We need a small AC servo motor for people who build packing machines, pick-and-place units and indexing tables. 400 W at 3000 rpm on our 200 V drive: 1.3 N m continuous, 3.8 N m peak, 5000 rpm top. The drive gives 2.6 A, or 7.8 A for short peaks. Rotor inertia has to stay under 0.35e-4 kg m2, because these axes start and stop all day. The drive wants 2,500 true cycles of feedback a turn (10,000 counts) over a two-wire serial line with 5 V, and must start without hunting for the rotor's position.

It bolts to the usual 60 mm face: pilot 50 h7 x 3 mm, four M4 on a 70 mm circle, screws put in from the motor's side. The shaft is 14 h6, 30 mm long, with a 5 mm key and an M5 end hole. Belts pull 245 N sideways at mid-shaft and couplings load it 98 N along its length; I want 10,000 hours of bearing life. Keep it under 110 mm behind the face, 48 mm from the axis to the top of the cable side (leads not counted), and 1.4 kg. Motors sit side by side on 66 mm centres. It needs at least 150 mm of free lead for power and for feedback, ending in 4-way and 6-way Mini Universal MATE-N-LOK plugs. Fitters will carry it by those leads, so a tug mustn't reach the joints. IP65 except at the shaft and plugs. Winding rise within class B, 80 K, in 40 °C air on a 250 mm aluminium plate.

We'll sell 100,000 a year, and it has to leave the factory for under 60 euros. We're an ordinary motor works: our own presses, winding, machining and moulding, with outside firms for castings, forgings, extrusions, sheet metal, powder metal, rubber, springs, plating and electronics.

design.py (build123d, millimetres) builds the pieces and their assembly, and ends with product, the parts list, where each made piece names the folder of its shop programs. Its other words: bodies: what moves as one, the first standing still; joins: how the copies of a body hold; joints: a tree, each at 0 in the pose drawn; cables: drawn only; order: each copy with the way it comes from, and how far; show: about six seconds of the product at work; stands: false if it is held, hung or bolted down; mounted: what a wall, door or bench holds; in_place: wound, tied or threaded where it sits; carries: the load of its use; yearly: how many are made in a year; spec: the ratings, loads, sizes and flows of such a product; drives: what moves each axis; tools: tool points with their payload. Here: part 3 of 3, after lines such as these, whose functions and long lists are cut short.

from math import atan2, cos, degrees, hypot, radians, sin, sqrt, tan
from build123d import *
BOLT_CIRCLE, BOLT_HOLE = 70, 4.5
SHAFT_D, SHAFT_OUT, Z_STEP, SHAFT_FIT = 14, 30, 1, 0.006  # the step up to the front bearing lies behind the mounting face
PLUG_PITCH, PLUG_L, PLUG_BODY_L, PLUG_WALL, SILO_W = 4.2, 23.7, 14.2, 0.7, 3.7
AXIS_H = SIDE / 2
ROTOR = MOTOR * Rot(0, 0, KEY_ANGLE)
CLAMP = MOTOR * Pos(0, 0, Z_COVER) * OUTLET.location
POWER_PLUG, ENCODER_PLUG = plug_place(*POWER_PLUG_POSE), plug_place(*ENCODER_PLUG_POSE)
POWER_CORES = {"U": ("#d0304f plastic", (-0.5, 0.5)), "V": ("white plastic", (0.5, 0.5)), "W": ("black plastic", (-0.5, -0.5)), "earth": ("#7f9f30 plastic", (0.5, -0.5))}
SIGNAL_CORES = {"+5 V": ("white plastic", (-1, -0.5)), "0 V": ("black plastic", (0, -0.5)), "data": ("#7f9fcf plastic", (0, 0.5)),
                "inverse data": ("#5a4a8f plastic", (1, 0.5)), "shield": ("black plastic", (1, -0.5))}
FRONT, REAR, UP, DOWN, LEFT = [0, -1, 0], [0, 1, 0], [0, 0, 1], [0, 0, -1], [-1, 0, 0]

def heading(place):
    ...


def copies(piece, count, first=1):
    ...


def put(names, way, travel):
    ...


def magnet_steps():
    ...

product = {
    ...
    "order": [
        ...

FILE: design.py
        # The tabs are soldered to the ring through the body's open rear end, and the cores to the tabs on top of the body
        {"group": "terminals", "steps": [{"put": copies("Phase tab", 3)}, put("Terminal holder-1", DOWN, 12)]}, put("@terminals", UP, 14),
        put("Earth lug-1", UP, 6), put("Earth washer-1", UP, 6), put("Earth screw-1", UP, 8),
        put("Block gasket-1", UP, 10), put("Power grommet-1", UP, 6), put("Power crimp ring-1", UP, 6),
        put("Lead block-1", UP, 14), put(copies("Sealing washer", 2), UP, 10), put(copies("Block screw", 2), UP, 20),
        # Holder, pin and screws now shut every hole in the body's wall
        {"put": ["Front potting-1", "Rear potting-1"], "in_place": "poured"},
        {"group": "bracket", "steps": [{"put": ["Rear bracket-1"]}, put("Spigot O-ring-2", FRONT, 10)]},
        put("@bracket", REAR, 12), put(copies("Bracket screw", 4), REAR, 16),
        # The magnets are magnetised after wrapping; both bearings are pressed on by their inner rings
        {"group": "rotor", "steps": [
            {"put": ["Shaft-1"]}, put("Yoke key-1", heading(ROTOR * Rot(90, 0, 0)), 5), put("Rotor yoke-1", REAR, 68), put("Rotor yoke-2", REAR, 45), *magnet_steps(),
            {"put": ["Magnet wrap-1"], "in_place": "wound"}, put("Balance putty-1", FRONT, 3), put("Balance putty-2", REAR, 3),
            put(["Front bearing outer-1", "Front bearing inner-1"], FRONT, 45), put(["Rear bearing outer-1", "Rear bearing inner-1"], REAR, 16)]},
        # A mandrel reaches through the bracket's open seat and takes the stub, so that the rotor goes in held at both ends
        put("@rotor", FRONT, 80),
        put("Snap ring-1", REAR, 10), put("Bearing retainer-1", REAR, 8), put(copies("Retainer screw", 4), REAR, 10),
        {"group": "flange", "steps": [{"put": ["Front flange-1"]}, put("Spigot O-ring-1", REAR, 8), put("Wave washer-1", REAR, 14), put("Seat O-ring-1", REAR, 8)]},
        put("@flange", FRONT, 45), put(copies("Flange screw", 4), FRONT, 14),
        put("Encoder base-1", REAR, 10), put(copies("Base screw", 2), REAR, 20),
        {"group": "detector", "steps": [{"put": ["Detector board-1"]}, put("Detector-1", REAR, 4), put("Board header-1", REAR, 4)]},
        put("@detector", REAR, 14), put(copies("Detector screw", 2), REAR, 16),
        {"group": "disc", "steps": [{"put": ["Encoder hub-1"]}, put("Code disc-1", REAR, 4)]},
        put("Gap shim-1", REAR, 10), put("@disc", REAR, 20), put("Hub screw-1", REAR, 18),
        # The emitter rests by its rim in the holder while its leads are soldered
        {"group": "encoder board", "steps": [
            {"put": ["Emitter holder-1"]}, put("Emitter-1", REAR, 8),
            {"group": "sockets", "steps": [{"put": ["Encoder board-1"]}, put("Header socket-1", FRONT, 4), put("Board socket-1", REAR, 4), put(["Processor-1", "Line driver-1"], REAR, 4)]}, put("@sockets", REAR, 8)]},
        put("@encoder board", REAR, 14), put(copies("Board screw", 4), REAR, 10), put("Board plug-1", DOWN, 5),
        # Phasing: direct current from U to V and W holds the rotor on a pole; the pin spanner turns the hub to the index, and holds it while its screw is tightened
        put("Cover gasket-1", REAR, 22), put("Encoder cover-1", REAR, 24), put(copies("Cover screw", 4), REAR, 28),
        put("Encoder crimp ring-1", heading(CLAMP), 6), put("Encoder grommet-1", heading(CLAMP), 5),
        put("Lead clamp-1", heading(CLAMP), 6), put(copies("Clamp screw", 2), heading(CLAMP), 11),
        # Crimp rings, grommets, clamp and sleeves are threaded onto the leads before these are connected; they are listed where they are seated
        put("Power sleeve-1", UP, 10), put("Encoder sleeve-1", FRONT, 10),
        put("Power plug-1", LEFT, 10), put(copies("Power contact", len(POWER_CORES)), -heading(POWER_PLUG), PLUG_L),
        put("Encoder plug-1", LEFT, 14), put(copies("Signal contact", len(SIGNAL_CORES)), -heading(ENCODER_PLUG), PLUG_L),
        put("Key-1", heading(ROTOR * Rot(90, 0, 0)), 6), put(["Rating label-1", "Warning label-1"], LEFT, 5),
    ],
    "show": [{"move": {"shaft": 90}, "seconds": 0.7}, {"move": {"shaft": 180}, "seconds": 0.7}, {"move": {"shaft": 270}, "seconds": 0.7},
             {"move": {"shaft": 1080}, "seconds": 2.2, "steady": True}, {"move": {"shaft": 0}, "seconds": 2.2}],
    "carries": [{"on": ["Shaft-1"], "newtons": 245}],
    "stands": False,
    "mounted": ["Front flange-1"],
    "spec": {
        "grams": 1200, "volts": 200, "watts": 400, "ip": 65,  # IP65 but for the shaft's opening and the plugs
        "mates": [["Front flange-1", f"PCD {BOLT_CIRCLE}"], ["Shaft-1", "M5"]],
        "loads": [{"on": "Shaft-1", "newtons": 245, "way": [0, 0, -1], "at": [0, -SHAFT_OUT / 2, AXIS_H]},
                  {"on": "Shaft-1", "newtons": 98, "way": REAR, "at": [0, -SHAFT_OUT, AXIS_H]}, {"joint": "shaft", "newton_metres": 3.8}],
    },
}
